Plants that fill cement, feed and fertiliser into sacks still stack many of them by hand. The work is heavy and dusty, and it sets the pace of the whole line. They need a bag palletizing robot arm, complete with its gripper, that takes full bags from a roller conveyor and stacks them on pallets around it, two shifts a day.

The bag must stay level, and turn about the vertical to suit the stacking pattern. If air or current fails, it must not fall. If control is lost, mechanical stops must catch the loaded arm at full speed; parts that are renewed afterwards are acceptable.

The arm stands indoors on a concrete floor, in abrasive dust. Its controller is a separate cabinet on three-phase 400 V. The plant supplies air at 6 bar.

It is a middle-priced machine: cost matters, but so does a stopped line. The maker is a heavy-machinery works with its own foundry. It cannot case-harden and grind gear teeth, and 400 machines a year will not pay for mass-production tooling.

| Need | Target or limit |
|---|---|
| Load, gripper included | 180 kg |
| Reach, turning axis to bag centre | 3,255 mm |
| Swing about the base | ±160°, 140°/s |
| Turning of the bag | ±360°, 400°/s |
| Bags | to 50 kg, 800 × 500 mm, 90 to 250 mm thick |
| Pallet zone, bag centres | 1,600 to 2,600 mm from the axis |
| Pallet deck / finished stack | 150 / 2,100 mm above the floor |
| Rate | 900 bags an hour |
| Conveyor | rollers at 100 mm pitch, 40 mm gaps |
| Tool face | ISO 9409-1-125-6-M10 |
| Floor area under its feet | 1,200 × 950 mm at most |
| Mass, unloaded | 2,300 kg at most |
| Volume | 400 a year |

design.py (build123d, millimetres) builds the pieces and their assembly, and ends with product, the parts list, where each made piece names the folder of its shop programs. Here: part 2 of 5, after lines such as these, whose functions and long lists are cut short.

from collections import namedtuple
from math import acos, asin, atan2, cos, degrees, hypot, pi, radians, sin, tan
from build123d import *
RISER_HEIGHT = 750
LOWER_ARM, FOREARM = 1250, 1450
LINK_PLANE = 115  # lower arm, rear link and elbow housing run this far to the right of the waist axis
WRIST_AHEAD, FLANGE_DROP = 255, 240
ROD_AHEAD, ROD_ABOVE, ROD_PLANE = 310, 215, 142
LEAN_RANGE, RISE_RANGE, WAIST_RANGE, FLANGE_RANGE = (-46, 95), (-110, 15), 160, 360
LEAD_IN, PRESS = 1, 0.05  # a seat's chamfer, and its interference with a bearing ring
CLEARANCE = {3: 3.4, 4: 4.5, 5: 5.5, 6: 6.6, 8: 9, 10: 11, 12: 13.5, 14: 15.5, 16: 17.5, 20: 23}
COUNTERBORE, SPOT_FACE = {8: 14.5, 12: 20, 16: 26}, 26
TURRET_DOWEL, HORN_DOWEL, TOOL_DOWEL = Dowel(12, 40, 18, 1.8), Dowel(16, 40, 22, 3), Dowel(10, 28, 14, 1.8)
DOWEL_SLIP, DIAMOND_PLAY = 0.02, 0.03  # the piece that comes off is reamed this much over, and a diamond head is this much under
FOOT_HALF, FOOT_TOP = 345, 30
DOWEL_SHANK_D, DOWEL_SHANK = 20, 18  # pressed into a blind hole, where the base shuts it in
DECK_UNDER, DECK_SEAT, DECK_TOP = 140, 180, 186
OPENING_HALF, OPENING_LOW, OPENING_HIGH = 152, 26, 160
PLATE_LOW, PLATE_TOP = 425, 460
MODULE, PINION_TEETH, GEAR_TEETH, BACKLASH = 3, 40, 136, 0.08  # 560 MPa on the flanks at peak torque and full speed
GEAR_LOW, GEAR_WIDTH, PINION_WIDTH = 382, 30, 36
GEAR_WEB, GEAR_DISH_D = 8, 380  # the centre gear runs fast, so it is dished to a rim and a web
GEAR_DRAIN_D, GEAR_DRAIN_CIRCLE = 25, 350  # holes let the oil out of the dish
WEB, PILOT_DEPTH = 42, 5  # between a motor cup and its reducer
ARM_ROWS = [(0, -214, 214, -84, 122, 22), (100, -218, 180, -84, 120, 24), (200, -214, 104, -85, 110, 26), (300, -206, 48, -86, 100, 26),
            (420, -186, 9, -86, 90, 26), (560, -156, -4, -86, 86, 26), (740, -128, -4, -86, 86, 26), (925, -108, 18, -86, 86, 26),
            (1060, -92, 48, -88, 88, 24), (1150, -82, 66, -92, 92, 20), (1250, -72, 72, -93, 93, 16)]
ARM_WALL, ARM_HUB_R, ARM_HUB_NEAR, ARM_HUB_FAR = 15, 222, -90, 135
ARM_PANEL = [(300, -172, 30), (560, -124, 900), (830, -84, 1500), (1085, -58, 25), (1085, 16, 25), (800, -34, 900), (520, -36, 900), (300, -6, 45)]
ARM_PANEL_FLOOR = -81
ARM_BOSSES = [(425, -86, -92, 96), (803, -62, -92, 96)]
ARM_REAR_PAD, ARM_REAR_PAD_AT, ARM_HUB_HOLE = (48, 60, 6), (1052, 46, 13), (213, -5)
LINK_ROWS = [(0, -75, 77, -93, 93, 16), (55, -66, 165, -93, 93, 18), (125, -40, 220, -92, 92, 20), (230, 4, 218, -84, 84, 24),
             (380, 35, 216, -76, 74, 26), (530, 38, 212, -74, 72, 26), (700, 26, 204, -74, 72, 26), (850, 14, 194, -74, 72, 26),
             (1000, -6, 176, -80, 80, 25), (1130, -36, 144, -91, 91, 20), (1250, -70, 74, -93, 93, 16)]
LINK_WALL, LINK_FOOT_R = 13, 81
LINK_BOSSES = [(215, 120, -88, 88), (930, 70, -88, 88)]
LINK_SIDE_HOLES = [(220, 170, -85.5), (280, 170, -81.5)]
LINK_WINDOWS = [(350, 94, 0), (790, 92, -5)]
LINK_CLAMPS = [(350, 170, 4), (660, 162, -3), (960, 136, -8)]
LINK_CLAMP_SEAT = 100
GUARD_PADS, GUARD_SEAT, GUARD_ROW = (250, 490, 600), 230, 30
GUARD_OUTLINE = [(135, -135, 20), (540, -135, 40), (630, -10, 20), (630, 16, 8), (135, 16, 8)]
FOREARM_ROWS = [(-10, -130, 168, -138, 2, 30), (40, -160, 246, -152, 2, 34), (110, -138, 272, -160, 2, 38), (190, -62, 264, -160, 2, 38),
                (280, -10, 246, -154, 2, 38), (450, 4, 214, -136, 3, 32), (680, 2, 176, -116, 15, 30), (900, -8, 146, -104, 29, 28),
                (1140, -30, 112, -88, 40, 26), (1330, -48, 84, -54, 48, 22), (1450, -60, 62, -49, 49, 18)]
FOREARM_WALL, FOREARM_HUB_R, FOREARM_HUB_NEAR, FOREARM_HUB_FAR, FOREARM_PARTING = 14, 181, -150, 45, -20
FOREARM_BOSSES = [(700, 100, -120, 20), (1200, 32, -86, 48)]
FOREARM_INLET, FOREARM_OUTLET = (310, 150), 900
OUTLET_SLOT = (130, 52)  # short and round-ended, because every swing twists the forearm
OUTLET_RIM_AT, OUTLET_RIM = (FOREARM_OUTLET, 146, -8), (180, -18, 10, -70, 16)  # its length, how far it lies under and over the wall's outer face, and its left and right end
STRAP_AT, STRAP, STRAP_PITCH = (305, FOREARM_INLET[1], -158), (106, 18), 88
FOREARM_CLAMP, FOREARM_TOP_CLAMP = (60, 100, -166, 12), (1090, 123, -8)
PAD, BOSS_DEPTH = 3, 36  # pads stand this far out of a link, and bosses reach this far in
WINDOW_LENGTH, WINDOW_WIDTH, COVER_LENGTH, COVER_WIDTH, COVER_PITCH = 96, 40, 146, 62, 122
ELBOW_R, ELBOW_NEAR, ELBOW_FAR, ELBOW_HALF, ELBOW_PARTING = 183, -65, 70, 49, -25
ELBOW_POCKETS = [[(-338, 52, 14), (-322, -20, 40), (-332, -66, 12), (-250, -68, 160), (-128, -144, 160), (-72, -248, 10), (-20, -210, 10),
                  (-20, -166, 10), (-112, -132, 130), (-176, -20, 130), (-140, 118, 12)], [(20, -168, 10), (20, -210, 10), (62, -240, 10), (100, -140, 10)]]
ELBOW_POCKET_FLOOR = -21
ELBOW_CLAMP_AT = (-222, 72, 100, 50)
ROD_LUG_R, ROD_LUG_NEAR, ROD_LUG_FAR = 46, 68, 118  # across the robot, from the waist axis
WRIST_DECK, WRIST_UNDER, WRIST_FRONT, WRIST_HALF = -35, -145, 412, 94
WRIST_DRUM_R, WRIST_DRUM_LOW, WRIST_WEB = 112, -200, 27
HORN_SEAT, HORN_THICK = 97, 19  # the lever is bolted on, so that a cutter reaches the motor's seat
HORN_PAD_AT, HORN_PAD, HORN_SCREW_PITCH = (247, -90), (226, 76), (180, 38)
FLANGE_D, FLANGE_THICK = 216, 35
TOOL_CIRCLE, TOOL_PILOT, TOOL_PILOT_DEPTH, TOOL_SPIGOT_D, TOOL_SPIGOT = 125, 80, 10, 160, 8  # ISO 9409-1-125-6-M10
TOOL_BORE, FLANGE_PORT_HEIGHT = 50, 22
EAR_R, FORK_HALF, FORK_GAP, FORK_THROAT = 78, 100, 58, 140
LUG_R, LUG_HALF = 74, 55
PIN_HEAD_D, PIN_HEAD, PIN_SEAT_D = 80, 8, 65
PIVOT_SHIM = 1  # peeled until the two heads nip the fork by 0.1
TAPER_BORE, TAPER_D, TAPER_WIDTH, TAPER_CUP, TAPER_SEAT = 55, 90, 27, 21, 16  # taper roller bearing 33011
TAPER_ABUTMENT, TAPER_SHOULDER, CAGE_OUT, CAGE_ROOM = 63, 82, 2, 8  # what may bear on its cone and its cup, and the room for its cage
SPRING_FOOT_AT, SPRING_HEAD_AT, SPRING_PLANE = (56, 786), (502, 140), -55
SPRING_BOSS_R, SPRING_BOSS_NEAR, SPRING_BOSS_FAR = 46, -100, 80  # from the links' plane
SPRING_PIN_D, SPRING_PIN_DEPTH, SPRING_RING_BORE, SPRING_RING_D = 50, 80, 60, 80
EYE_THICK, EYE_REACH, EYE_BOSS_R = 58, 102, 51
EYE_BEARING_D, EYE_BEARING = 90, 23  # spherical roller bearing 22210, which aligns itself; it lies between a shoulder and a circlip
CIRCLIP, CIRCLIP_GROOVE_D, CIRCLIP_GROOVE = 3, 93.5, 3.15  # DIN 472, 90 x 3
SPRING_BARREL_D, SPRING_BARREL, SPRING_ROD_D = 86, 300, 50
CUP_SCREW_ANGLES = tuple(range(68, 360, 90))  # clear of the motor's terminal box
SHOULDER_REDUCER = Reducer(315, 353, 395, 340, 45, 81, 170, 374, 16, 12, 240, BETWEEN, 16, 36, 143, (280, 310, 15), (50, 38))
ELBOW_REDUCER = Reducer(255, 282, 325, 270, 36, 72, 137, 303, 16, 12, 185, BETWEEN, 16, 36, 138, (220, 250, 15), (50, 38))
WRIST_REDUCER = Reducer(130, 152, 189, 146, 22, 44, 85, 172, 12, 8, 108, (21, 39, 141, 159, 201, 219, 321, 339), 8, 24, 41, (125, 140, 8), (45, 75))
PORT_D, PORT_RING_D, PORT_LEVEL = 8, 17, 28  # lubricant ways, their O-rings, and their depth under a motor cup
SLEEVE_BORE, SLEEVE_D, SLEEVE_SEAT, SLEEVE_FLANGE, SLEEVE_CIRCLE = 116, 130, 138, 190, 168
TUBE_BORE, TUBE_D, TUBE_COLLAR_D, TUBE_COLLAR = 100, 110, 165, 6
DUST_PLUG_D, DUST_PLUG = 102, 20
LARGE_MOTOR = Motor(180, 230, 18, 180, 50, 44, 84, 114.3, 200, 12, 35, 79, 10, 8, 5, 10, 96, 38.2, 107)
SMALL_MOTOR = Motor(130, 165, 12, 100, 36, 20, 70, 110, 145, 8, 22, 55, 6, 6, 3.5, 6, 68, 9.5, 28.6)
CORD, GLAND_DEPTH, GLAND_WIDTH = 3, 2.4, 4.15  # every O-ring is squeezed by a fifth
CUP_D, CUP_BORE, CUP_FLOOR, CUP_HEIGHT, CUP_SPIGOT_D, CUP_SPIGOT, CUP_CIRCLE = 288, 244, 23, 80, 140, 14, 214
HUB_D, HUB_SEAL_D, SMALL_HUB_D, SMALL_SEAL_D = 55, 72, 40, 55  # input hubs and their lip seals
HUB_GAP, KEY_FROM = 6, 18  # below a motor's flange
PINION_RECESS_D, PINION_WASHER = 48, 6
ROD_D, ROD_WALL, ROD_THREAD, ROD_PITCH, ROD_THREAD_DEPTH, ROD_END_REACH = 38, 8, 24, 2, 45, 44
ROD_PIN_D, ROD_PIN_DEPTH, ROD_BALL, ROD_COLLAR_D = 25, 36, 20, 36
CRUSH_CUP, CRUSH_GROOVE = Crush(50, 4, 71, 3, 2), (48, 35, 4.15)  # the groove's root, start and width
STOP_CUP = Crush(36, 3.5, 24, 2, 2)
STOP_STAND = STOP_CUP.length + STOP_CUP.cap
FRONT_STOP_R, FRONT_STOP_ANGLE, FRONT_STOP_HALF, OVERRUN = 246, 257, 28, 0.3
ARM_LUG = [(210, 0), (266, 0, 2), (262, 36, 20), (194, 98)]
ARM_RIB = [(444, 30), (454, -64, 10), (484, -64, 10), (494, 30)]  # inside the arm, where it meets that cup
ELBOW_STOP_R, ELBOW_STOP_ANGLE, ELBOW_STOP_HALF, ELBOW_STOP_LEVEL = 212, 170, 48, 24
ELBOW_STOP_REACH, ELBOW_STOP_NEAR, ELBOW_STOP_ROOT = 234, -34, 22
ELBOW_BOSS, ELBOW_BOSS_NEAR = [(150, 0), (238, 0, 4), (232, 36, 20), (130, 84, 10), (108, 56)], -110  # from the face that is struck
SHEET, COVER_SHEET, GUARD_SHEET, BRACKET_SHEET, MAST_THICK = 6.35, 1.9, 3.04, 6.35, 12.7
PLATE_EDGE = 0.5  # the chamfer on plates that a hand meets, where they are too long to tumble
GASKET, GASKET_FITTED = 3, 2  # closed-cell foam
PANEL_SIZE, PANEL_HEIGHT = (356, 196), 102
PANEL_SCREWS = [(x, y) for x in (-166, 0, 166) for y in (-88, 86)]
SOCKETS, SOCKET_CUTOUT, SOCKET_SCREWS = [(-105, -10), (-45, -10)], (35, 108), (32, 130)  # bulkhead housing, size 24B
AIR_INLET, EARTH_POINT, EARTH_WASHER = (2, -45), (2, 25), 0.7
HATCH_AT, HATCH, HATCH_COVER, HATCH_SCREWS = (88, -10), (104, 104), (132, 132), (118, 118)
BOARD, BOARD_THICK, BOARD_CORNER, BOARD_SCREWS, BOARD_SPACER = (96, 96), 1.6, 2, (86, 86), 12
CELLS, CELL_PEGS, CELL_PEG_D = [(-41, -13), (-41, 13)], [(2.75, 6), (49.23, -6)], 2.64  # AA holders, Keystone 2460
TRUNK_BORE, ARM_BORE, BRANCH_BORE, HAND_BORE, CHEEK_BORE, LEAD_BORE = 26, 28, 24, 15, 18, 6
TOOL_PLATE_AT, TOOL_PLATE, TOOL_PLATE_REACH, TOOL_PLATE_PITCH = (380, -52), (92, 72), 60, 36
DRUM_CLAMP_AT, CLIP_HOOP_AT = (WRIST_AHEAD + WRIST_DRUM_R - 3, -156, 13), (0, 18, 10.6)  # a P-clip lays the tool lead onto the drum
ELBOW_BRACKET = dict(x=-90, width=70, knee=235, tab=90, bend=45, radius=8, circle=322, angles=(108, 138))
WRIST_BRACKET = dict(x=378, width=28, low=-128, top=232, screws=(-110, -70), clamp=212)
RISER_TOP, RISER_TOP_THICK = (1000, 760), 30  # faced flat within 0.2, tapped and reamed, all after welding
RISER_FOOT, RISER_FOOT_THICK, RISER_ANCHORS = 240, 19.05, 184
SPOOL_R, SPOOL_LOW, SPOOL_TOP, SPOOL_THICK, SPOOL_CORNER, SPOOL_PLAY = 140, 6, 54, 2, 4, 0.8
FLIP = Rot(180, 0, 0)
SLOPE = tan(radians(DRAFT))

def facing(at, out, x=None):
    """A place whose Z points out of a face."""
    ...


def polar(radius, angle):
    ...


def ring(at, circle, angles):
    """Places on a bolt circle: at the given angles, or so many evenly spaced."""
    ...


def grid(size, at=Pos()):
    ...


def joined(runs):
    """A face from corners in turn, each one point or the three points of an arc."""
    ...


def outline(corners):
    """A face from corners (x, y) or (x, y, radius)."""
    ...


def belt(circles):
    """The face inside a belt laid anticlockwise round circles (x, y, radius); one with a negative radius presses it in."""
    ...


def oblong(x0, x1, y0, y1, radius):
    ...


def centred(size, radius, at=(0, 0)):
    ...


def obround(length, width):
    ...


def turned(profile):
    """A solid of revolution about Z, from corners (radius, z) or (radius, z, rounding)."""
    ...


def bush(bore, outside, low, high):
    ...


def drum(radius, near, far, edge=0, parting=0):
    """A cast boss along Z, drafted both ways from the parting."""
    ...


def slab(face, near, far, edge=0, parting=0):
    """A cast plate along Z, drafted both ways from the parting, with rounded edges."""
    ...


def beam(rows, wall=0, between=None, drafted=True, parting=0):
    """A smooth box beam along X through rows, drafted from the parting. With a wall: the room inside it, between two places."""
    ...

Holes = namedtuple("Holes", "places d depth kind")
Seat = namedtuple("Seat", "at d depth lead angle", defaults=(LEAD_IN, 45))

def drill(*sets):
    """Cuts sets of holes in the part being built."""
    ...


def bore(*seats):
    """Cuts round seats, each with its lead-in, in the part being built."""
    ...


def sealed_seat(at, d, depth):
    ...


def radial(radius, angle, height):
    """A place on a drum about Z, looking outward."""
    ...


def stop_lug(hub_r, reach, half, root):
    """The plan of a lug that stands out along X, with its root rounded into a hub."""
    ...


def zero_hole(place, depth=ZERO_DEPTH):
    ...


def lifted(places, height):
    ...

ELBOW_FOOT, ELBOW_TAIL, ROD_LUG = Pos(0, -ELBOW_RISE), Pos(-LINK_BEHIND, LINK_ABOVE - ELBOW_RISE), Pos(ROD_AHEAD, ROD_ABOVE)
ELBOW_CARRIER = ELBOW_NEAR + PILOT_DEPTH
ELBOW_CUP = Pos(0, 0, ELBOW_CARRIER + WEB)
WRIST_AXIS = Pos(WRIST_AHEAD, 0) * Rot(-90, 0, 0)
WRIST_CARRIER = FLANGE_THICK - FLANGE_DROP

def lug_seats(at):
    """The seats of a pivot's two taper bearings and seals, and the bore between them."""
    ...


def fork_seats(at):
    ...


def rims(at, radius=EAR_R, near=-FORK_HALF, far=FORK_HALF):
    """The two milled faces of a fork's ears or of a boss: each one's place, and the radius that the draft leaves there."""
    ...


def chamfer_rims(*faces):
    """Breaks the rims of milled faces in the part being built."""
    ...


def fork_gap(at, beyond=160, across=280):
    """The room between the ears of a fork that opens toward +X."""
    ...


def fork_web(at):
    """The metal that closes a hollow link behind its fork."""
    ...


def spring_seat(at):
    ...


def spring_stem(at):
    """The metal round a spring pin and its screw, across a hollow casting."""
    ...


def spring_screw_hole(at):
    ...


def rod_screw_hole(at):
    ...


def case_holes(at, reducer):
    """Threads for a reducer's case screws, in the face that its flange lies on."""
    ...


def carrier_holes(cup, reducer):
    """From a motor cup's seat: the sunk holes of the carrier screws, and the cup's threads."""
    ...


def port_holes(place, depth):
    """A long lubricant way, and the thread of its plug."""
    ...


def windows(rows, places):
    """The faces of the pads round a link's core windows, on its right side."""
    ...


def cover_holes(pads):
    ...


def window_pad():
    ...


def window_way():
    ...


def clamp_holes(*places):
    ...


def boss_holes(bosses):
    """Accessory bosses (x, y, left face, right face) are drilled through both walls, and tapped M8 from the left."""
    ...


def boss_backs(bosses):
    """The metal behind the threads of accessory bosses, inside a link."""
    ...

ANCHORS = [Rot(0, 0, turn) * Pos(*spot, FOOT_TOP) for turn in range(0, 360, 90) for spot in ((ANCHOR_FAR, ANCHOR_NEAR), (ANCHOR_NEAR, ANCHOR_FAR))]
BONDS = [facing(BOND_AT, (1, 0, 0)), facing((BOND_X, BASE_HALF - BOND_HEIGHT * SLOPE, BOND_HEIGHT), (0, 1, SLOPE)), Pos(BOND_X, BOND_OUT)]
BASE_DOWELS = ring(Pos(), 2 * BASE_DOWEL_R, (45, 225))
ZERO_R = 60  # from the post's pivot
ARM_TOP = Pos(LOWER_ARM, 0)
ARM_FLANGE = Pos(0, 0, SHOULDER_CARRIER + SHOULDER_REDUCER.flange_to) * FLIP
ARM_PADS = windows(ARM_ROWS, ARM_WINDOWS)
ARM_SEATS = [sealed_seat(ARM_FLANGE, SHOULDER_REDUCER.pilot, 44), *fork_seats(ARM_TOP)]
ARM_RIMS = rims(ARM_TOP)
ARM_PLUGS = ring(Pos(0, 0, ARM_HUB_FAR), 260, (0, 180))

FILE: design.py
ARM_HOLES = [*boss_holes(ARM_BOSSES), case_holes(ARM_FLANGE, SHOULDER_REDUCER), cover_holes(ARM_PADS), Holes(ARM_PLUGS, 10, 20, "tap"),
             clamp_holes(Pos(*ARM_HUB_HOLE, ARM_HUB_NEAR) * FLIP)]


def hub_room(reducer, inside, floor, stock):
    """The grease room in a link's hub; Z points out, from the face that the reducer's flange lies on."""
    mouth, pilot = reducer.flange / 2 + 6, reducer.pilot / 2 - 4
    return turned([(0, -floor), (inside, -floor, 14), (inside, -44, 8), (pilot, -44), (pilot, stock), (mouth, stock), (mouth, 55), (mouth - 2, 130), (0, 130)])


def lower_arm_skin(stock=0):
    with BuildPart() as part:
        add(beam(ARM_ROWS))
        extrude(Pos(0, 0, ARM_PANEL_FLOOR - 16) * outline(ARM_PANEL), 16, taper=15, mode=Mode.SUBTRACT)
        add(drum(ARM_HUB_R, ARM_HUB_NEAR, ARM_HUB_FAR, 8))
        add(Rot(0, 0, FRONT_STOP_ANGLE + LEAN_RANGE[1] + OVERRUN - 90) * slab(outline(ARM_LUG), -FRONT_STOP_HALF, FRONT_STOP_HALF))
        add(ARM_TOP * drum(EAR_R, -FORK_HALF - stock, FORK_HALF + stock))
        add([Pos(x, y) * drum(20, near, far, 3) for x, y, near, far in ARM_BOSSES])
        length, width, height = ARM_REAR_PAD
        add(Pos(*ARM_REAR_PAD_AT[:2]) * Rot(0, 0, ARM_REAR_PAD_AT[2]) * slab(centred((length, 2 * height), 3), -width / 2, width / 2))
        with Locations(*ARM_PADS):
            add(window_pad())
    return part.part


def lower_arm_room(stock=0):
    with BuildPart() as part:
        add(beam(ARM_ROWS, ARM_WALL, (110, 1090)))
        Cylinder(ARM_HUB_R - 4, 2 * ARM_HUB_FAR, mode=Mode.SUBTRACT)
        add([*boss_backs(ARM_BOSSES), fork_web(ARM_TOP)], mode=Mode.SUBTRACT)
        extrude(outline(ARM_RIB), FORK_HALF, both=True, mode=Mode.SUBTRACT)
        with Locations(*ARM_PADS):
            add(window_way())
        add(ARM_FLANGE * hub_room(SHOULDER_REDUCER, ARM_HUB_R - 24, ARM_HUB_FAR - 20 - ARM_FLANGE.position.Z, stock))
    return part.part


def make_lower_arm():
    with BuildPart() as part:
        add(lower_arm_skin())
        add([lower_arm_room(), fork_gap(ARM_TOP)], mode=Mode.SUBTRACT)
        bore(*ARM_SEATS)
        chamfer_rims(*ARM_RIMS)
        drill(*ARM_HOLES)
    return part.part


# Rear link
LINK_FOOT = Rot(0, 0, 180)
SPRING_HEAD = Pos(*SPRING_HEAD_AT)
LINK_PADS = windows(LINK_ROWS, LINK_WINDOWS)
LINK_CLAMP_SEATS = [Pos(x, y, LINK_CLAMP_SEAT) * Rot(0, 0, turn) for x, y, turn in LINK_CLAMPS]
LINK_SEATS = [*fork_seats(LINK_FOOT), *fork_seats(ARM_TOP), spring_seat(SPRING_HEAD)]
LINK_RIMS = [*rims(LINK_FOOT, LINK_FOOT_R), *rims(ARM_TOP), *rims(SPRING_HEAD, SPRING_BOSS_R, SPRING_BOSS_NEAR, SPRING_BOSS_FAR)]
GUARD_PLACE = facing((0, GUARD_SEAT - GUARD_ROW * SLOPE, GUARD_ROW), (0, 1, SLOPE), (1, 0, 0))
GUARD_SCREWS = [Pos(x, 0) for x in GUARD_PADS]
LINK_HOLES = [*boss_holes(LINK_BOSSES), cover_holes(LINK_PADS), clamp_holes(*LINK_CLAMP_SEATS), spring_screw_hole(SPRING_HEAD),
              Holes([GUARD_PLACE * spot for spot in GUARD_SCREWS], 6, 12, "tap"), zero_hole(Pos(-ZERO_R, 0, FORK_HALF), FORK_HALF - FORK_GAP),
              Holes([Pos(spot) * FLIP for spot in LINK_SIDE_HOLES], 6, 7, "tap")]


def rear_link_skin(stock=0):
    with BuildPart() as part:
        add(beam(LINK_ROWS))
        add(drum(LINK_FOOT_R, -FORK_HALF - stock, FORK_HALF + stock))
        add(ARM_TOP * drum(EAR_R, -FORK_HALF - stock, FORK_HALF + stock))
        add(SPRING_HEAD * drum(SPRING_BOSS_R, SPRING_BOSS_NEAR - stock, SPRING_BOSS_FAR + stock))
        add([Pos(x, y) * drum(16, near, far, 2) for x, y, near, far in LINK_BOSSES])
        with Locations(*GUARD_SCREWS):
            add(slab(oblong(-14, 14, GUARD_SEAT - 28, GUARD_SEAT, 4), -10, GUARD_ROW + 14))
        with Locations(*LINK_PADS):
            add(window_pad())
        with Locations(*LINK_CLAMP_SEATS):
            add(drum(17, -45, 0, 3, -40))
    return part.part


def rear_link_room():
    with BuildPart() as part:
        add(beam(LINK_ROWS, LINK_WALL, (160, 1090)))
        add([*boss_backs(LINK_BOSSES), spring_stem(SPRING_HEAD), fork_web(LINK_FOOT), fork_web(ARM_TOP)], mode=Mode.SUBTRACT)
        with Locations(*LINK_PADS):
            add(window_way())
    return part.part


def make_rear_link():
    with BuildPart() as part:
        add(rear_link_skin())
        add([rear_link_room(), fork_gap(LINK_FOOT), fork_gap(ARM_TOP)], mode=Mode.SUBTRACT)
        bore(*LINK_SEATS)
        chamfer_rims(*LINK_RIMS)
        drill(*LINK_HOLES)
    return part.part


# Elbow housing
ELBOW_SEATS = [Seat(Pos(0, 0, ELBOW_FAR), CUP_D + 4, ELBOW_FAR - ELBOW_CUP.position.Z), sealed_seat(ELBOW_CUP, CUP_SPIGOT_D, WEB),
               Seat(Pos(0, 0, ELBOW_NEAR) * FLIP, ELBOW_REDUCER.carrier, PILOT_DEPTH), *lug_seats(ELBOW_FOOT), *lug_seats(ELBOW_TAIL),
               Seat(ROD_LUG * Pos(0, 0, ROD_LUG_FAR - LINK_PLANE), ROD_PIN_D, ROD_PIN_DEPTH)]
ELBOW_CLAMP = Pos(*ELBOW_CLAMP_AT[:3]) * Rot(0, 0, ELBOW_CLAMP_AT[3])
ELBOW_BRACKET_SCREWS = ring(Pos(), ELBOW_BRACKET["circle"], ELBOW_BRACKET["angles"])
ELBOW_FIXING = [Pos(*spot) * FLIP for spot in ((-285, -10, -ELBOW_HALF), (-66, -200, -ELBOW_HALF), (235, 162, ROD_LUG_NEAR - LINK_PLANE + 4))]  # for the milling fixture
ELBOW_PORT = ELBOW_CUP * radial(ELBOW_R, 98, -PORT_LEVEL)
ELBOW_ZERO = Pos(*polar(ELBOW_STOP_R, ELBOW_STOP_ANGLE))
ELBOW_HOLES = [Holes(ELBOW_FIXING, 6.8, 42, "drill"), Holes(ELBOW_FIXING, 8, 16, "tap"),
               *port_holes(ELBOW_PORT, ELBOW_R - CUP_SPIGOT_D / 2 + 1), zero_hole(ELBOW_ZERO * Pos(0, 0, -ELBOW_HALF) * FLIP),
               *carrier_holes(ELBOW_CUP, ELBOW_REDUCER), rod_screw_hole(ROD_LUG * Pos(0, 0, -LINK_PLANE)), clamp_holes(ELBOW_CLAMP, *lifted(ELBOW_BRACKET_SCREWS, ELBOW_FAR))]


def elbow_stop_boss(rise, side):
    """It grows out of the drum, and reaches over the forearm's hub."""
    face, clear = ELBOW_STOP_HALF + STOP_STAND - 1.5, FOREARM_HUB_R + 3
    with BuildPart() as part:
        add(slab(outline([(x, side * (face + y), *radius) for x, y, *radius in ELBOW_BOSS]), ELBOW_BOSS_NEAR, ELBOW_PARTING, parting=ELBOW_PARTING))
        add(turned([(0, ELBOW_NEAR + 1), (clear, ELBOW_NEAR + 1, 5), (clear + 1.5, ELBOW_BOSS_NEAR - 1), (0, ELBOW_BOSS_NEAR - 1)]), mode=Mode.SUBTRACT)
    return Rot(0, 0, ELBOW_STOP_ANGLE + rise) * part.part


def elbow_housing_skin(stock=0):
    foot, tail = tuple(ELBOW_FOOT.position)[:2], tuple(ELBOW_TAIL.position)[:2]
    plate = belt([(0, 0, ELBOW_R - 8), (*tail, LUG_R - 4), (-300, -275, -190), (*foot, LUG_R - 4)])
    horn = belt([(40, 30, 110), (ROD_AHEAD, ROD_ABOVE, ROD_LUG_R - 4)])
    near, far = ROD_LUG_NEAR - LINK_PLANE, ROD_LUG_FAR - LINK_PLANE
    with BuildPart() as part:
        add(slab(plate, -ELBOW_HALF, ELBOW_HALF, 16, ELBOW_PARTING))
        add(slab(horn, near + 4, far - 5, 10, ELBOW_PARTING))
        add(drum(ELBOW_R, ELBOW_NEAR, ELBOW_FAR, 8, ELBOW_PARTING))
        with Locations(ELBOW_FOOT, ELBOW_TAIL):
            add(drum(LUG_R, -LUG_HALF - stock, LUG_HALF + stock, parting=ELBOW_PARTING))
        add(ROD_LUG * drum(ROD_LUG_R, near - stock, far + stock, parting=ELBOW_PARTING))
        add([elbow_stop_boss(rise, side) for rise, side in zip(RISE_RANGE, (-1, 1))])
        for pocket in ELBOW_POCKETS:
            extrude(Pos(0, 0, ELBOW_FAR) * -outline(pocket), ELBOW_FAR - ELBOW_POCKET_FLOOR, taper=2, mode=Mode.SUBTRACT)
        add(ELBOW_CLAMP * drum(19, -130, 0, 3, ELBOW_PARTING - ELBOW_CLAMP_AT[2]))
    return part.part


def elbow_housing_room(stock):
    """The motor cup's recess, as cast."""
    return turned([(0, ELBOW_CUP.position.Z + stock), (CUP_D / 2 - 5, ELBOW_CUP.position.Z + stock, 6), (CUP_D / 2 - 2, ELBOW_FAR + 5), (0, ELBOW_FAR + 5)])


def make_elbow_housing():
    with BuildPart() as part:
        add(elbow_housing_skin())
        bore(*ELBOW_SEATS)
        drill(*ELBOW_HOLES)
    return part.part


# Forearm
FOREARM_TIP = Pos(FOREARM, 0)
FOREARM_FLANGE = Pos(0, 0, LINK_PLANE + ELBOW_CARRIER - ELBOW_REDUCER.flange_to)
FOREARM_SEATS = [sealed_seat(FOREARM_FLANGE, ELBOW_REDUCER.pilot, 44), *lug_seats(FOREARM_TIP)]
INLET_CLAMP = Pos(*FOREARM_CLAMP[:3]) * Rot(0, 0, FOREARM_CLAMP[3]) * FLIP
OUTLET_PAD = Pos(*FOREARM_TOP_CLAMP[:2], FOREARM_PARTING) * Rot(0, 0, FOREARM_TOP_CLAMP[2])
OUTLET_CLAMP = OUTLET_PAD * facing((0, -12 * SLOPE, -12), (0, 1, -SLOPE), (1, 0, 0))
FOREARM_PLUGS = [Pos(*polar(68, 290), FOREARM_HUB_NEAR) * FLIP, radial(FOREARM_HUB_R - 3.3, 252, -106)]
ELBOW_STOPS = [Rot(0, 0, ELBOW_STOP_ANGLE) * facing((ELBOW_STOP_R, side * (ELBOW_STOP_HALF - (ELBOW_STOP_LEVEL - FOREARM_PARTING) * SLOPE), ELBOW_STOP_LEVEL), (0, side, SLOPE))
               for side in (-1, 1)]
STRAP_PLACE = Pos(STRAP_AT) * Rot(0, 0, 90) * FLIP
STRAP_SCREWS = [Pos(side * STRAP_PITCH / 2, 0) for side in (-1, 1)]
FOREARM_HOLES = [*boss_holes(FOREARM_BOSSES), case_holes(FOREARM_FLANGE, ELBOW_REDUCER), clamp_holes(INLET_CLAMP, OUTLET_CLAMP, *ELBOW_STOPS), Holes(FOREARM_PLUGS, 10, 26, "tap"),
                 Holes([STRAP_PLACE * spot for spot in STRAP_SCREWS], 6, 12, "tap"), Holes([ELBOW_ZERO * Pos(0, 0, ELBOW_STOP_NEAR) * FLIP], 14, -ELBOW_STOP_NEAR - 20, "point"),
                 zero_hole(ELBOW_ZERO * Pos(0, 0, FOREARM_HUB_FAR), FOREARM_HUB_FAR + 20)]


def outlet_rim():
    """The thicker wall round the cable outlet, which stands out on both sides."""
    (x, y, turn), (length, low, high, left, right) = OUTLET_RIM_AT, OUTLET_RIM
    return Pos(x, y) * Rot(0, 0, turn) * slab(oblong(-length / 2, length / 2, low, high, 8), left, right, 3, FOREARM_PARTING)


def forearm_skin(stock=0):
    with BuildPart() as part:
        add(beam(FOREARM_ROWS, parting=FOREARM_PARTING))
        add(turned([(0, FOREARM_HUB_NEAR), (FOREARM_HUB_R - 5, FOREARM_HUB_NEAR, 40), (FOREARM_HUB_R, FOREARM_PARTING),
                    (FOREARM_HUB_R - 1.8, FOREARM_HUB_FAR, 4), (0, FOREARM_HUB_FAR)]))
        add(FOREARM_TIP * drum(LUG_R, -LUG_HALF - stock, LUG_HALF + stock, parting=FOREARM_PARTING))
        add([Pos(x, y) * drum(17, near, far, 3, FOREARM_PARTING) for x, y, near, far in FOREARM_BOSSES])
        add(OUTLET_PAD * slab(oblong(-18, 18, -14, 0, 4), -32, 10))
        add(outlet_rim())
        add(INLET_CLAMP * drum(17, -30, 0, 3, -25))
        add([STRAP_PLACE * spot * drum(11, -14, 0, 2, -10) for spot in STRAP_SCREWS])
        lug = stop_lug(FOREARM_HUB_R, ELBOW_STOP_REACH, ELBOW_STOP_HALF, ELBOW_STOP_ROOT)
        add(Rot(0, 0, ELBOW_STOP_ANGLE) * slab(lug, ELBOW_STOP_NEAR, FOREARM_HUB_FAR, parting=FOREARM_PARTING))
    return part.part


def forearm_room(stock=0):
    with BuildPart() as part:
        add(beam(FOREARM_ROWS, FOREARM_WALL, (20, 1380), parting=FOREARM_PARTING))
        Cylinder(FOREARM_HUB_R, 400, mode=Mode.SUBTRACT)
        add([*boss_backs(FOREARM_BOSSES), outlet_rim()], mode=Mode.SUBTRACT)
        add(Pos(*FOREARM_INLET) * slab(obround(170, 56), -205, -110, parting=-110))
        extrude(facing((FOREARM_OUTLET, 90, FOREARM_PARTING), (0, 1, 0), (1, 0, 0)) * obround(*OUTLET_SLOT), 120)
        add(FOREARM_FLANGE * hub_room(ELBOW_REDUCER, FOREARM_HUB_R - 28, FOREARM_FLANGE.position.Z - FOREARM_HUB_NEAR - 22, stock))
    return part.part


def make_forearm():
    with BuildPart() as part:
        add(forearm_skin())
        add(forearm_room(), mode=Mode.SUBTRACT)
        bore(*FOREARM_SEATS)
        drill(*FOREARM_HOLES)
    return part.part


# Wrist, and the lever that the levelling rod holds it by
WRIST_FORK = Pos(100 - FORK_THROAT, 0) * Rot(0, 0, 180)
WRIST_UNDERSIDE = WRIST_AXIS * Pos(0, 0, WRIST_DRUM_LOW) * FLIP
WRIST_FLANGE = WRIST_AXIS * Pos(0, 0, WRIST_CARRIER + WRIST_REDUCER.flange_to) * FLIP
WRIST_MOTOR = WRIST_AXIS * Pos(0, 0, WRIST_DECK)
WRIST_SEATS = [Seat(WRIST_UNDERSIDE, WRIST_REDUCER.flange + 5, WRIST_FLANGE.position.Y - WRIST_DRUM_LOW), sealed_seat(WRIST_FLANGE, WRIST_REDUCER.pilot, 44),
               Seat(WRIST_MOTOR, SMALL_MOTOR.pilot, 5), Seat(WRIST_MOTOR * Pos(0, 0, -5), SMALL_SEAL_D, 10),
               Seat(WRIST_MOTOR * Pos(0, 0, -15), SMALL_HUB_D + 6, WRIST_WEB - 15), *fork_seats(Pos())]
WRIST_RIMS = rims(Pos())
DRUM_CLAMP = facing(Vector(DRUM_CLAMP_AT) - (DRUM_CLAMP_AT[2] * SLOPE, 0, 0), (1, 0, SLOPE), (-SLOPE, 0, 1)) * Rot(0, 0, 5)
SPOOL_SCREW_HEIGHT = (SPOOL_TOP + FLANGE_DROP + WRIST_DRUM_LOW) / 2
SPOOL_THREADS = [radial(WRIST_DRUM_R, angle, SPOOL_SCREW_HEIGHT) for angle in (80, 200, 320)]
TOOL_PLATE_PLACE = facing((TOOL_PLATE_AT[0], WRIST_DECK - PAD + TOOL_PLATE_AT[1] * SLOPE, TOOL_PLATE_AT[1]), (0, 1, -SLOPE), (1, 0, 0))
TOOL_PLATE_SCREWS, TOOL_PORTS = ([Pos(x, side * TOOL_PLATE_PITCH / 2, SHEET) for side in (1, -1)] for x in (0, TOOL_PLATE_REACH))
WRIST_PLUGS = [Pos(WRIST_AHEAD, y, -WRIST_DRUM_R) * FLIP for y in (-78, -106)]
HORN_PLACE = Pos(*HORN_PAD_AT, HORN_SEAT)
HORN_SCREWS, HORN_DOWELS = grid(HORN_SCREW_PITCH, HORN_PLACE), [HORN_PLACE * Pos(side * 58, 0) for side in (-1, 1)]
WRIST_DOWN_HOLES = [facing((352, y, side * 75), (0, way, 0)) for side in (-1, 1) for y, way in ((WRIST_DECK - PAD, 1), (WRIST_UNDER, -1))]  # for the milling fixture
WRIST_CROSS_HOLES = [Pos(*spot, -WRIST_HALF) * FLIP for spot in [(114, -50), *((WRIST_BRACKET["x"], y) for y in WRIST_BRACKET["screws"])]]
WRIST_HOLES = [Holes(WRIST_DOWN_HOLES + WRIST_CROSS_HOLES, 6.8, 60, "drill"), Holes([hole * FLIP for hole in lifted(WRIST_CROSS_HOLES, -2 * WRIST_HALF)], 14.5, 130, "point"),
               Holes(WRIST_CROSS_HOLES, 8, 16, "tap"), case_holes(WRIST_FLANGE, WRIST_REDUCER),
               Holes(ring(WRIST_MOTOR, SMALL_MOTOR.circle, 4), 8, 22, "tap"), Holes([DRUM_CLAMP], 6, 12, "tap"),
               Holes([TOOL_PLATE_PLACE * spot for spot in lifted(TOOL_PLATE_SCREWS, -SHEET)], 6, 17, "tap"),
               zero_hole(WRIST_AXIS * radial(WRIST_DRUM_R, 180, WRIST_DRUM_LOW + 14), 16),
               Holes([WRIST_AXIS * Pos(0, 0, -FLANGE_DROP) * Rot(0, 0, 180) * spot for spot in SPOOL_THREADS], 4, 9, "tap"),
               Holes(WRIST_PLUGS, 8.5, 54, "drill"), Holes(WRIST_PLUGS, 10, 16, "tap"), Holes(HORN_SCREWS, 16, 36, "tap"),
               Holes(HORN_DOWELS, HORN_DOWEL.d, HORN_DOWEL.pressed + 1, "ream")]

HORN_SEATS = [Seat(ROD_LUG * Pos(0, 0, ROD_LUG_FAR), ROD_PIN_D, ROD_PIN_DEPTH)]
HORN_HOLES = [Holes(lifted(HORN_SCREWS, HORN_THICK), CLEARANCE[16], HORN_THICK, "drill"), Holes(lifted(HORN_SCREWS, HORN_THICK), SPOT_FACE, 1, "flat"),
              Holes(lifted(HORN_DOWELS, HORN_THICK), HORN_DOWEL.d + DOWEL_SLIP, HORN_THICK, "ream"), rod_screw_hole(ROD_LUG)]


def wrist_skin(stock=0):
    deck = WRIST_DECK - PAD
    side = belt([(0, 0, EAR_R - 4), (165, WRIST_UNDER + 40, 40), (WRIST_FRONT - 18, WRIST_UNDER + 18, 18), (WRIST_FRONT - 18, deck - 18, 18), (190, deck + 70, -70)])
    with BuildPart() as part:
        low, top, pad = WRIST_DRUM_LOW - 1.3 * stock, WRIST_DECK + 1.3 * stock, SMALL_MOTOR.corner / 2
        add(WRIST_AXIS * turned([(0, low), (WRIST_DRUM_R, low), (WRIST_DRUM_R, deck - 9, 6), (pad, deck - 4), (pad, top), (0, top)]))
        if stock:  # the stock on the drum's ends carries their draft
            add(slab(oblong(0, WRIST_FRONT, low, top, 10), -120, 120), mode=Mode.INTERSECT)
        extrude(Plane.YZ * outline([(WRIST_UNDER + 4, WRIST_HALF - 1), (0, WRIST_HALF - 1), (0, 130), (WRIST_UNDER - 12, 130)]), WRIST_FRONT, mode=Mode.SUBTRACT)
        ridge = DRUM_CLAMP_AT[0]  # a flat on the drum's front, for the tool lead's clip
        extrude(Plane.XZ * outline([(ridge, 0), (ridge - 40 * SLOPE, -40), (WRIST_FRONT, 0), (ridge - 40 * SLOPE, 40)]), -low, both=True, mode=Mode.SUBTRACT)
        add(slab(side, -WRIST_HALF, WRIST_HALF, 12))
        add(drum(EAR_R, -FORK_HALF - stock, FORK_HALF + stock))
        add(HORN_PLACE * slab(centred(HORN_PAD, 16), -10, stock, parting=-10))
    return part.part


def wrist_room():
    roof = WRIST_DECK - WRIST_WEB
    with BuildPart() as part:
        add(WRIST_AXIS * turned([(0, WRIST_DRUM_LOW - 90), (69, WRIST_DRUM_LOW - 90), (68, roof - 2, 8), (17, roof - 2), (17, WRIST_DECK + 40), (0, WRIST_DECK + 40)]))
        extrude(WRIST_AXIS * Pos(0, 0, roof) * oblong(-126, 107, -48, 62, 30), -62)
    return part.part


def make_wrist():
    with BuildPart() as part:
        add(wrist_skin())
        add([wrist_room(), fork_gap(WRIST_FORK)], mode=Mode.SUBTRACT)
        bore(*WRIST_SEATS)
        chamfer_rims(*WRIST_RIMS)
        drill(*WRIST_HOLES)
    return part.part


def wrist_lever_skin(stock=0):
    horn, middle = belt([(150, -110, 24), (344, -110, 24), (ROD_AHEAD, ROD_ABOVE, ROD_LUG_R - 4), (118, 35, 40)]), HORN_SEAT + 10
    with BuildPart() as part:
        add(slab(horn, HORN_SEAT + 2, HORN_SEAT + HORN_THICK, 3, middle))
        add(slab(centred([side - 8 for side in HORN_PAD], 16, HORN_PAD_AT), HORN_SEAT - stock, middle, parting=middle))
        add(ROD_LUG * drum(ROD_LUG_R, ROD_LUG_NEAR - stock, ROD_LUG_FAR + stock, parting=middle))
    return part.part


def make_wrist_lever():
    with BuildPart() as part:
        add(wrist_lever_skin())
        bore(*HORN_SEATS)
        drill(*HORN_HOLES)
    return part.part


# The gas spring's eyes
SPRING_HEAD_OUTLINE = [(-55, -56, 50), (EYE_REACH + 2, -46, 10), (EYE_REACH + 2, 46, 10), (-55, 56, 50)]
SPRING_FOOT_OUTLINE = [(-58, -50, 42), (EYE_REACH + 2, -76, 10), (EYE_REACH + 2, 76, 10), (-58, 50, 42)]
EYE_SEATS = [Seat(Pos(0, 0, EYE_THICK / 2), EYE_BEARING_D - PRESS, (EYE_THICK + EYE_BEARING) / 2),
             Seat(Pos(0, 0, -EYE_THICK / 2) * FLIP, SPRING_RING_D - PRESS, (EYE_THICK - EYE_BEARING) / 2)]
EYE_GROOVE = Pos(0, 0, EYE_BEARING / 2)
EYE_FACE = facing((EYE_REACH, 0, 0), (1, 0, 0))
EYE_HOLES = [Holes(lifted([EYE_FACE], 2), SPRING_ROD_D, 2, "flat"), Holes([EYE_FACE], 24, 36, "tap")]


def spring_eye_skin(corners, stock=0):
    with BuildPart() as part:
        add(slab(outline(corners), 1.5 - EYE_THICK / 2, EYE_THICK / 2 - 1.5, 3))
        add(drum(EYE_BOSS_R, -EYE_THICK / 2 - stock, EYE_THICK / 2 + stock))
    return part.part


def eye_nipple(corners):
    """The grease goes in between the bearing and the outer seal."""
    return radial(-corners[0][0] - 0.3, 180, -EYE_BEARING / 2 - 4.5)


def eye_holes(corners):
    return [*EYE_HOLES, Holes([eye_nipple(corners)], 6, -corners[0][0] - SPRING_RING_D / 2, "tap")]


def spring_eye(corners):
    with BuildPart() as part:
        add(spring_eye_skin(corners))
        bore(*EYE_SEATS)
        add(EYE_GROOVE * bush(0, CIRCLIP_GROOVE_D, 0, CIRCLIP_GROOVE), mode=Mode.SUBTRACT)
        drill(*eye_holes(corners))
    return part.part


def make_spring_head():
    return spring_eye(SPRING_HEAD_OUTLINE)


def make_spring_foot():
    return spring_eye(SPRING_FOOT_OUTLINE)

# Turned pieces: profiles of (radius, z), from the bore at one end round the outside to the bore at the other
def collar(bore, outside, length, edge=0.5):
    return [(bore / 2, 0), (outside / 2 - edge, 0), (outside / 2, edge), (outside / 2, length - edge), (outside / 2 - edge, length), (bore / 2, length)]


def drilled(blank, holes):
    with BuildPart() as part:
        add(blank)
        drill(*holes)
    return part.part


SLIP = 0.02  # a sliding fit takes this off the shaft's radius
CUP_PROFILE = [(HUB_SEAL_D / 2 + 1, -CUP_SPIGOT), (CUP_SPIGOT_D / 2 - 1, -CUP_SPIGOT), (CUP_SPIGOT_D / 2 - 2 * SLIP, 2 - CUP_SPIGOT), (CUP_SPIGOT_D / 2 - 2 * SLIP, 0),
               (CUP_D / 2 - 1, 0), (CUP_D / 2, 1), (CUP_D / 2, CUP_HEIGHT - 4), (CUP_D / 2 - 4, CUP_HEIGHT), (CUP_BORE / 2 + 1, CUP_HEIGHT), (CUP_BORE / 2, CUP_HEIGHT - 1),
               (CUP_BORE / 2, CUP_FLOOR), (LARGE_MOTOR.pilot / 2 + 0.5, CUP_FLOOR), (LARGE_MOTOR.pilot / 2, CUP_FLOOR - 0.5), (LARGE_MOTOR.pilot / 2, CUP_FLOOR - 4),
               (HUB_D / 2 + 3, CUP_FLOOR - 4), (HUB_D / 2 + 3, 10 - CUP_SPIGOT), (HUB_SEAL_D / 2, 10 - CUP_SPIGOT), (HUB_SEAL_D / 2, 1 - CUP_SPIGOT)]
CUP_GROOVE = (CUP_SPIGOT_D - 2 * GLAND_DEPTH, -9, GLAND_WIDTH)  # root, from, width
CUP_HOLES = [Holes(ring(Pos(0, 0, CUP_FLOOR), CUP_CIRCLE, CUP_SCREW_ANGLES), CLEARANCE[10], CUP_FLOOR, "drill"),
             Holes(ring(Pos(0, 0, CUP_FLOOR), LARGE_MOTOR.circle, 4), 12, CUP_FLOOR, "tap")]


def make_motor_cup():
    root, start, width = CUP_GROOVE
    with BuildPart() as part:
        add(turned(CUP_PROFILE))
        add(bush(root, CUP_SPIGOT_D + 2, start, start + width), mode=Mode.SUBTRACT)
        drill(*CUP_HOLES)
    return part.part


CONE_BACK, PIN_END, CAP_UNDER = TAPER_SEAT + TAPER_WIDTH, FORK_HALF - 10, FORK_HALF + PIVOT_SHIM
PIVOT_PIN_PROFILE = [(0, -FORK_HALF - PIN_HEAD), (PIN_HEAD_D / 2 - 2, -FORK_HALF - PIN_HEAD), (PIN_HEAD_D / 2, 2 - FORK_HALF - PIN_HEAD), (PIN_HEAD_D / 2, -FORK_HALF),
                     (PIN_SEAT_D / 2 - SLIP, -FORK_HALF), (PIN_SEAT_D / 2 - SLIP, -CONE_BACK - 1), (PIN_SEAT_D / 2 - 0.6, -CONE_BACK), (TAPER_BORE / 2 - SLIP, -CONE_BACK),
                     (TAPER_BORE / 2 - SLIP, PIN_END - 3), (TAPER_BORE / 2 - 1, PIN_END), (0, PIN_END)]
PIVOT_PIN_HOLES = [Holes([Pos(0, 0, PIN_END)], 16, 32, "tap")]
PIVOT_CAP_PROFILE = [(TAPER_BORE / 2 + 0.6, CONE_BACK), (PIN_SEAT_D / 2 - 0.6, CONE_BACK), (PIN_SEAT_D / 2 - SLIP, CONE_BACK + 1), (PIN_SEAT_D / 2 - SLIP, CAP_UNDER),
                     (PIN_HEAD_D / 2, CAP_UNDER), (PIN_HEAD_D / 2, FORK_HALF + PIN_HEAD - 2), (PIN_HEAD_D / 2 - 2, FORK_HALF + PIN_HEAD), (CLEARANCE[16] / 2, FORK_HALF + PIN_HEAD),
                     (CLEARANCE[16] / 2, PIN_END + 2), (TAPER_BORE / 2 + 0.05, PIN_END + 2), (TAPER_BORE / 2 + 0.05, CONE_BACK + 1)]
# The pivot's screw clamps pin, cones, spacer and cap solid. The spacer sets the rollers' preload: it is ground to what lug and bearings measure on the bench.
# Its ends pass inside the cages, and its rim keeps it within 0.2 of the lug's axis until the pin enters
PIVOT_SPACER_END = [(TAPER_BORE / 2 + 0.1, 1), (TAPER_BORE / 2 + 1.1, 0), (TAPER_ABUTMENT / 2, 0), (TAPER_ABUTMENT / 2, CAGE_ROOM),
                    (TAPER_SHOULDER / 2 - 1.2, CAGE_ROOM), (TAPER_SHOULDER / 2 - 0.2, CAGE_ROOM + 1)]
PIVOT_SPACER_PROFILE = [*PIVOT_SPACER_END, *((r, 2 * TAPER_SEAT - z) for r, z in PIVOT_SPACER_END[::-1])]


def make_pivot_pin():
    return drilled(turned(PIVOT_PIN_PROFILE), PIVOT_PIN_HOLES)


def make_pivot_spacer():
    return turned(PIVOT_SPACER_PROFILE)


def make_pivot_cap():
    return turned(PIVOT_CAP_PROFILE)


SPRING_GAP = LINK_PLANE + SPRING_BOSS_NEAR - SPRING_PLANE
SPRING_PIN_END = SPRING_GAP + SPRING_PIN_DEPTH - 2
SPRING_PIN_PROFILE = [(0, -EYE_THICK / 2 - 2), (SPRING_RING_BORE / 2 - 1, -EYE_THICK / 2 - 2), (SPRING_RING_BORE / 2, -EYE_THICK / 2 - 1), (SPRING_RING_BORE / 2, -EYE_BEARING / 2),
                      (SPRING_PIN_D / 2 - SLIP, -EYE_BEARING / 2), (SPRING_PIN_D / 2 - SLIP, SPRING_PIN_END - 3), (SPRING_PIN_D / 2 - 1, SPRING_PIN_END), (0, SPRING_PIN_END)]
SPRING_PIN_HOLES = [Holes([Pos(0, 0, SPRING_PIN_END)], 16, 34, "tap")]
SPRING_SPACER_PROFILE = collar(SPRING_PIN_D + 0.1, SPRING_RING_BORE, SPRING_GAP - EYE_BEARING / 2)


def make_spring_pin():
    return drilled(turned(SPRING_PIN_PROFILE), SPRING_PIN_HOLES)


def make_spring_spacer():
    return turned(SPRING_SPACER_PROFILE)


ROD_PIN_END = ROD_PLANE - ROD_LUG_FAR + ROD_PIN_DEPTH - 2
ROD_PIN_PROFILE = [(0, -ROD_BALL / 2 - 7), (ROD_COLLAR_D / 2 - 1, -ROD_BALL / 2 - 7), (ROD_COLLAR_D / 2, -ROD_BALL / 2 - 6), (ROD_COLLAR_D / 2, -ROD_BALL / 2),
                   (ROD_PIN_D / 2 - SLIP, -ROD_BALL / 2), (ROD_PIN_D / 2 - SLIP, ROD_PIN_END - 2), (ROD_PIN_D / 2 - 1, ROD_PIN_END), (0, ROD_PIN_END)]
ROD_PIN_HOLES = [Holes([Pos(0, 0, ROD_PIN_END)], 12, 24, "tap")]
ROD_SPACER_PROFILE = collar(ROD_PIN_D + 0.1, ROD_COLLAR_D, ROD_PLANE - ROD_LUG_FAR - ROD_BALL / 2)


def make_rod_pin():
    return drilled(turned(ROD_PIN_PROFILE), ROD_PIN_HOLES)


def make_rod_spacer():
    return turned(ROD_SPACER_PROFILE)


TUBE_LENGTH = PLATE_TOP + 8 - DECK_SEAT + TUBE_COLLAR
TUBE_PROFILE = [(TUBE_BORE / 2 + 2, 0), (TUBE_COLLAR_D / 2 - 0.6, 0), (TUBE_COLLAR_D / 2 - 0.05, 0.5), (TUBE_COLLAR_D / 2 - 0.05, TUBE_COLLAR), (TUBE_D / 2, TUBE_COLLAR),
                (TUBE_D / 2, TUBE_LENGTH - 4), (TUBE_D / 2 - 1.5, TUBE_LENGTH), (TUBE_BORE / 2 + 2, TUBE_LENGTH), (TUBE_BORE / 2, TUBE_LENGTH - 3), (TUBE_BORE / 2, 3)]


def make_cable_tube():
    return turned(TUBE_PROFILE)


def crush_profile(cup):
    inside = cup.d / 2 - cup.wall
    return [*collar(CLEARANCE[8], cup.d, cup.length)[:-1], (inside + 0.5, cup.length), (inside, cup.length - 0.5), (inside, cup.floor), (CLEARANCE[8] / 2, cup.floor)]


def make_crush_cup():
    root, start, width = CRUSH_GROOVE
    with BuildPart() as part:
        add(turned(crush_profile(CRUSH_CUP)))
        add(bush(root, CRUSH_CUP.d + 2, start, start + width), mode=Mode.SUBTRACT)
    return part.part


def make_stop_cup():
    return turned(crush_profile(STOP_CUP))


TOOL_FLANGE_PROFILE = [(TOOL_PILOT / 2 + 1, 0), (TOOL_SPIGOT_D / 2 - 1, 0), (TOOL_SPIGOT_D / 2 - SLIP, 1), (TOOL_SPIGOT_D / 2 - SLIP, TOOL_SPIGOT),
                       (FLANGE_D / 2 - 2, TOOL_SPIGOT), (FLANGE_D / 2, TOOL_SPIGOT + 2), (FLANGE_D / 2, FLANGE_THICK + 2), (FLANGE_D / 2 - 1, FLANGE_THICK + 3),
                       (WRIST_REDUCER.carrier / 2 + 0.5, FLANGE_THICK + 3), (WRIST_REDUCER.carrier / 2, FLANGE_THICK + 2.5), (WRIST_REDUCER.carrier / 2, FLANGE_THICK),
                       (TOOL_BORE / 2, FLANGE_THICK), (TOOL_BORE / 2, TOOL_PILOT_DEPTH), (TOOL_PILOT / 2, TOOL_PILOT_DEPTH), (TOOL_PILOT / 2, 1)]
TOOL_SCREWS, TOOL_DOWELS = ring(FLIP, TOOL_CIRCLE, range(0, 360, 60)), ring(FLIP, TOOL_CIRCLE, (90, 270))
FLANGE_SCREWS = ring(FLIP, WRIST_REDUCER.out_circle, WRIST_REDUCER.out_angles)
TOOL_FLANGE_HOLES = [Holes(TOOL_SCREWS, 10, 17, "tap"), Holes(TOOL_DOWELS, TOOL_DOWEL.d, TOOL_DOWEL.pressed + 2, "ream"),
                     Holes(FLANGE_SCREWS, CLEARANCE[8], FLANGE_THICK, "drill"), Holes(FLANGE_SCREWS, COUNTERBORE[8], 10, "flat")]
FLANGE_PORT = radial(FLANGE_D / 2, WRIST_REDUCER.port[1], FLANGE_PORT_HEIGHT)
# The grease's way out; and the zero hole, which a gauge with two pins lines up with the wrist's
FLANGE_SIDE_HOLES = [Holes([FLANGE_PORT], 8.5, FLANGE_D / 2 - WRIST_REDUCER.port[0] + 5, "point"), Holes([FLANGE_PORT], 10, 16, "tap"),
                     Holes([Pos(*polar(*WRIST_REDUCER.port), FLANGE_THICK)], PORT_D, FLANGE_THICK - FLANGE_PORT_HEIGHT, "point"),
                     zero_hole(radial(FLANGE_D / 2, 0, FLANGE_PORT_HEIGHT))]


def make_tool_flange():
    return drilled(turned(TOOL_FLANGE_PROFILE), TOOL_FLANGE_HOLES + FLANGE_SIDE_HOLES)


def gear_face(teeth):
    """A spur gear's outline, 20 degrees, with a tooth on +X."""
    pitch = MODULE * teeth / 2
    base, root, tip = pitch * cos(radians(20)), pitch - 1.25 * MODULE, pitch + MODULE

    def half(radius):
        roll = acos(min(base / radius, 1))
        return degrees((pi * MODULE / 2 - BACKLASH) / (2 * pitch) + tan(radians(20)) - radians(20) - tan(roll) + roll)

    return joined([[Vector(*polar(r, 360 * k / teeth + side * half(r))) for r in (root, pitch, tip)[::-side]] for k in range(teeth) for side in (-1, 1)])


GEAR_HOLES = [Holes(ring(Pos(0, 0, GEAR_WEB), SLEEVE_CIRCLE, 6), CLEARANCE[8], GEAR_WEB, "drill"),
              Holes(ring(Pos(0, 0, GEAR_WEB), GEAR_DRAIN_CIRCLE, 6), GEAR_DRAIN_D, GEAR_WEB, "drill")]


def make_centre_gear():
    with BuildPart() as part:
        extrude(gear_face(GEAR_TEETH), GEAR_WIDTH)
        bore(Seat(Pos(0, 0, GEAR_WIDTH), GEAR_DISH_D, GEAR_WIDTH - GEAR_WEB), Seat(FLIP, SLEEVE_SEAT, GEAR_WEB))
        drill(*GEAR_HOLES)
    return part.part


PINION_LOW = GEAR_LOW - (PINION_WIDTH - GEAR_WIDTH) / 2
PINION_LENGTH = PLATE_TOP + CUP_FLOOR - HUB_GAP - PINION_LOW
PINION_RECESS = PINION_LENGTH + HUB_GAP - LARGE_MOTOR.shaft_length - 2
PINION_WASHER_PROFILE = collar(CLEARANCE[10], PINION_RECESS_D - 2, PINION_WASHER)


def keyway_to(motor):
    return motor.shaft / 2 + motor.key_height - motor.key_depth + 0.3  # DIN 6885


def make_waist_pinion():
    with BuildPart() as part:
        extrude(gear_face(PINION_TEETH), PINION_WIDTH)
        add(turned(collar(0, HUB_D, PINION_LENGTH, 1)))
        bore(Seat(Pos(0, 0, PINION_LENGTH), LARGE_MOTOR.shaft, PINION_LENGTH), Seat(FLIP, PINION_RECESS_D, PINION_RECESS))
        Box(keyway_to(LARGE_MOTOR), LARGE_MOTOR.key, PINION_LENGTH, align=(Align.MIN, Align.CENTER, Align.MIN), mode=Mode.SUBTRACT)
    return part.part


def make_pinion_washer():
    return turned(PINION_WASHER_PROFILE)


# Pieces cut from sheet and plate: an outline, windows, cut holes as (places, diameter), and holes drilled afterwards
def flat(face, windows=(), holes=()):
    with BuildSketch() as sketch:
        add(face)
        for window in windows:
            add(window, mode=Mode.SUBTRACT)
        for places, d in holes:
            with Locations(*[(place.position.X, place.position.Y) for place in places]):
                Circle(d / 2, mode=Mode.SUBTRACT)
    return sketch.face()


def plate(face, thickness, holes=(), edge=0):
    with BuildPart() as part:
        extrude(face, thickness)
        if edge:  # screw holes lie under their heads, and stay square
            chamfer([e for e in part.faces().filter_by(Plane.XY).edges() if not e.is_closed], edge)
        drill(*holes)
    return part.part


SOCKET_PLACES = [Pos(*spot, SHEET) for spot in SOCKETS]
PANEL_HOLES = [Holes([p for socket in SOCKET_PLACES for p in grid(SOCKET_SCREWS, socket)] + grid(HATCH_SCREWS, Pos(*HATCH_AT, SHEET)), 4, SHEET, "tap"),
               Holes([Pos(*EARTH_POINT, SHEET)], 6, SHEET, "tap")]


def connector_panel_flat():
    return flat(centred(PANEL_SIZE, 8), [centred(HATCH, 4, HATCH_AT), *(centred(SOCKET_CUTOUT, 2, spot) for spot in SOCKETS)],
                [([Pos(*spot) for spot in PANEL_SCREWS], CLEARANCE[6]), ([Pos(*AIR_INLET)], 16.5)])


def make_connector_panel():
    return plate(connector_panel_flat(), SHEET, PANEL_HOLES, PLATE_EDGE)


def panel_gasket_flat():
    opening = oblong(-OPENING_HALF, OPENING_HALF, OPENING_LOW - PANEL_HEIGHT, OPENING_HIGH - PANEL_HEIGHT, 14)
    return flat(centred(PANEL_SIZE, 8), [opening], [([Pos(*spot) for spot in PANEL_SCREWS], CLEARANCE[6])])


def make_panel_gasket():
    return plate(panel_gasket_flat(), GASKET)


def cover_gasket_flat():
    return flat(centred(HATCH_COVER, 6), [centred(HATCH, 4)], [(grid(HATCH_SCREWS), CLEARANCE[4])])


def make_cover_gasket():
    return plate(cover_gasket_flat(), GASKET)


def dust_plug_flat():
    return flat(Face(Wire.make_circle(DUST_PLUG_D / 2)), holes=[([Pos()], TRUNK_BORE + 1)])


def make_dust_plug():
    """Foam that closes the cable tube round the harness."""
    return plate(dust_plug_flat(), DUST_PLUG)


def battery_cover_flat():
    return flat(centred(HATCH_COVER, 6), holes=[(grid(HATCH_SCREWS), CLEARANCE[4]), (grid(BOARD_SCREWS), CLEARANCE[3])])


def make_battery_cover():
    return plate(battery_cover_flat(), COVER_SHEET)


def make_encoder_board():
    pegs = [Pos(*cell) * Pos(*peg) for cell in CELLS for peg in CELL_PEGS]
    return plate(flat(centred(BOARD, BOARD_CORNER), holes=[(grid(BOARD_SCREWS), 3.2), (pegs, CELL_PEG_D)]), BOARD_THICK)


def access_cover_flat():
    return flat(obround(COVER_LENGTH, COVER_WIDTH), holes=[(cover_holes([Pos()]).places, CLEARANCE[6])])


def make_access_cover():
    return plate(access_cover_flat(), COVER_SHEET)


def harness_guard_flat():
    return flat(outline(GUARD_OUTLINE), holes=[(GUARD_SCREWS, CLEARANCE[6])])


def make_harness_guard():
    return plate(harness_guard_flat(), GUARD_SHEET, edge=PLATE_EDGE)


def inlet_strap_flat():
    return flat(obround(*STRAP), holes=[(STRAP_SCREWS, CLEARANCE[6])])


def make_inlet_strap():
    return plate(inlet_strap_flat(), GUARD_SHEET)


def elbow_bracket_flat(top):
    left, right = (ELBOW_BRACKET["x"] + side * ELBOW_BRACKET["width"] / 2 for side in (-1, 1))
    return flat(outline([(-138, 80, 8), (-30, 142, 8), (-30, 172, 8), (right, 200), (right, top), (left, top), (left, 200), (-138, 150, 8)]),
                holes=[(ELBOW_BRACKET_SCREWS, CLEARANCE[8])])


ELBOW_KNEE = Pos(ELBOW_BRACKET["x"], ELBOW_BRACKET["knee"], -ELBOW_BRACKET["radius"])
ELBOW_TAB = ELBOW_KNEE * Rot(-ELBOW_BRACKET["bend"], 0, 0) * Pos(0, 0, ELBOW_BRACKET["radius"])
ARCH_CLAMP = ELBOW_TAB * Pos(0, ELBOW_BRACKET["tab"] - 22, BRACKET_SHEET) * Rot(0, 0, 90)
ELBOW_BRACKET_HOLES = [Holes([ARCH_CLAMP], 8, BRACKET_SHEET, "tap")]


def make_elbow_bracket():
    with BuildPart() as part:
        extrude(elbow_bracket_flat(ELBOW_BRACKET["knee"]), BRACKET_SHEET)
        revolve(part.faces().sort_by(Axis.Y)[-1], Axis(ELBOW_KNEE.position, (-1, 0, 0)), ELBOW_BRACKET["bend"])
        with Locations(ELBOW_TAB):
            Box(ELBOW_BRACKET["width"], ELBOW_BRACKET["tab"], BRACKET_SHEET, align=(Align.CENTER, Align.MIN, Align.MIN))
        drill(*ELBOW_BRACKET_HOLES)
    return part.part


MAST_CLAMP = Pos(0, WRIST_BRACKET["clamp"], MAST_THICK) * Rot(0, 0, 130)
MAST_SCREWS = [Pos(0, y) * FLIP for y in WRIST_BRACKET["screws"]]
WRIST_BRACKET_HOLES = [Holes([MAST_CLAMP], 8, MAST_THICK, "tap"), Holes(MAST_SCREWS, CLEARANCE[8], MAST_THICK, "drill")]


def wrist_bracket_flat():
    half = WRIST_BRACKET["width"] / 2
    return oblong(-half, half, WRIST_BRACKET["low"], WRIST_BRACKET["top"], 10)


def make_wrist_bracket():
    return plate(wrist_bracket_flat(), MAST_THICK, WRIST_BRACKET_HOLES, PLATE_EDGE)


def tool_plate_flat():
    return flat(centred(TOOL_PLATE, 8, (TOOL_PLATE[0] / 2 - 12, 0)), holes=[(TOOL_PLATE_SCREWS, CLEARANCE[6]), (TOOL_PORTS, 16.5)])


def make_tool_plate():
    return plate(tool_plate_flat(), SHEET)


# Levelling rod
ROD_TUBE = FOREARM - 2 * (ROD_END_REACH + 12)
ROD_HOLES = [Holes([FLIP, Pos(0, 0, ROD_TUBE)], ROD_THREAD, ROD_THREAD_DEPTH, "tap")]


def make_levelling_rod():
    return drilled(bush(ROD_D - 2 * ROD_WALL, ROD_D, 0, ROD_TUBE), ROD_HOLES)


# Riser
LEG_LENGTH = RISER_HEIGHT - RISER_TOP_THICK - RISER_FOOT_THICK
RISER_HOLES = [Holes(lifted(ANCHORS, RISER_TOP_THICK - FOOT_TOP), 20, RISER_TOP_THICK, "tap"), Holes(lifted(BASE_DOWELS, RISER_TOP_THICK), DOWEL_SHANK_D, DOWEL_SHANK + 0.2, "ream"),
               clamp_holes(*lifted(BONDS[2:], RISER_TOP_THICK))]


def box_tube(size, wall, length):
    return plate(flat(centred(size, 2 * wall), [centred([side - 2 * wall for side in size], wall)]), length)


def riser_top_flat():
    return centred(RISER_TOP, 15)
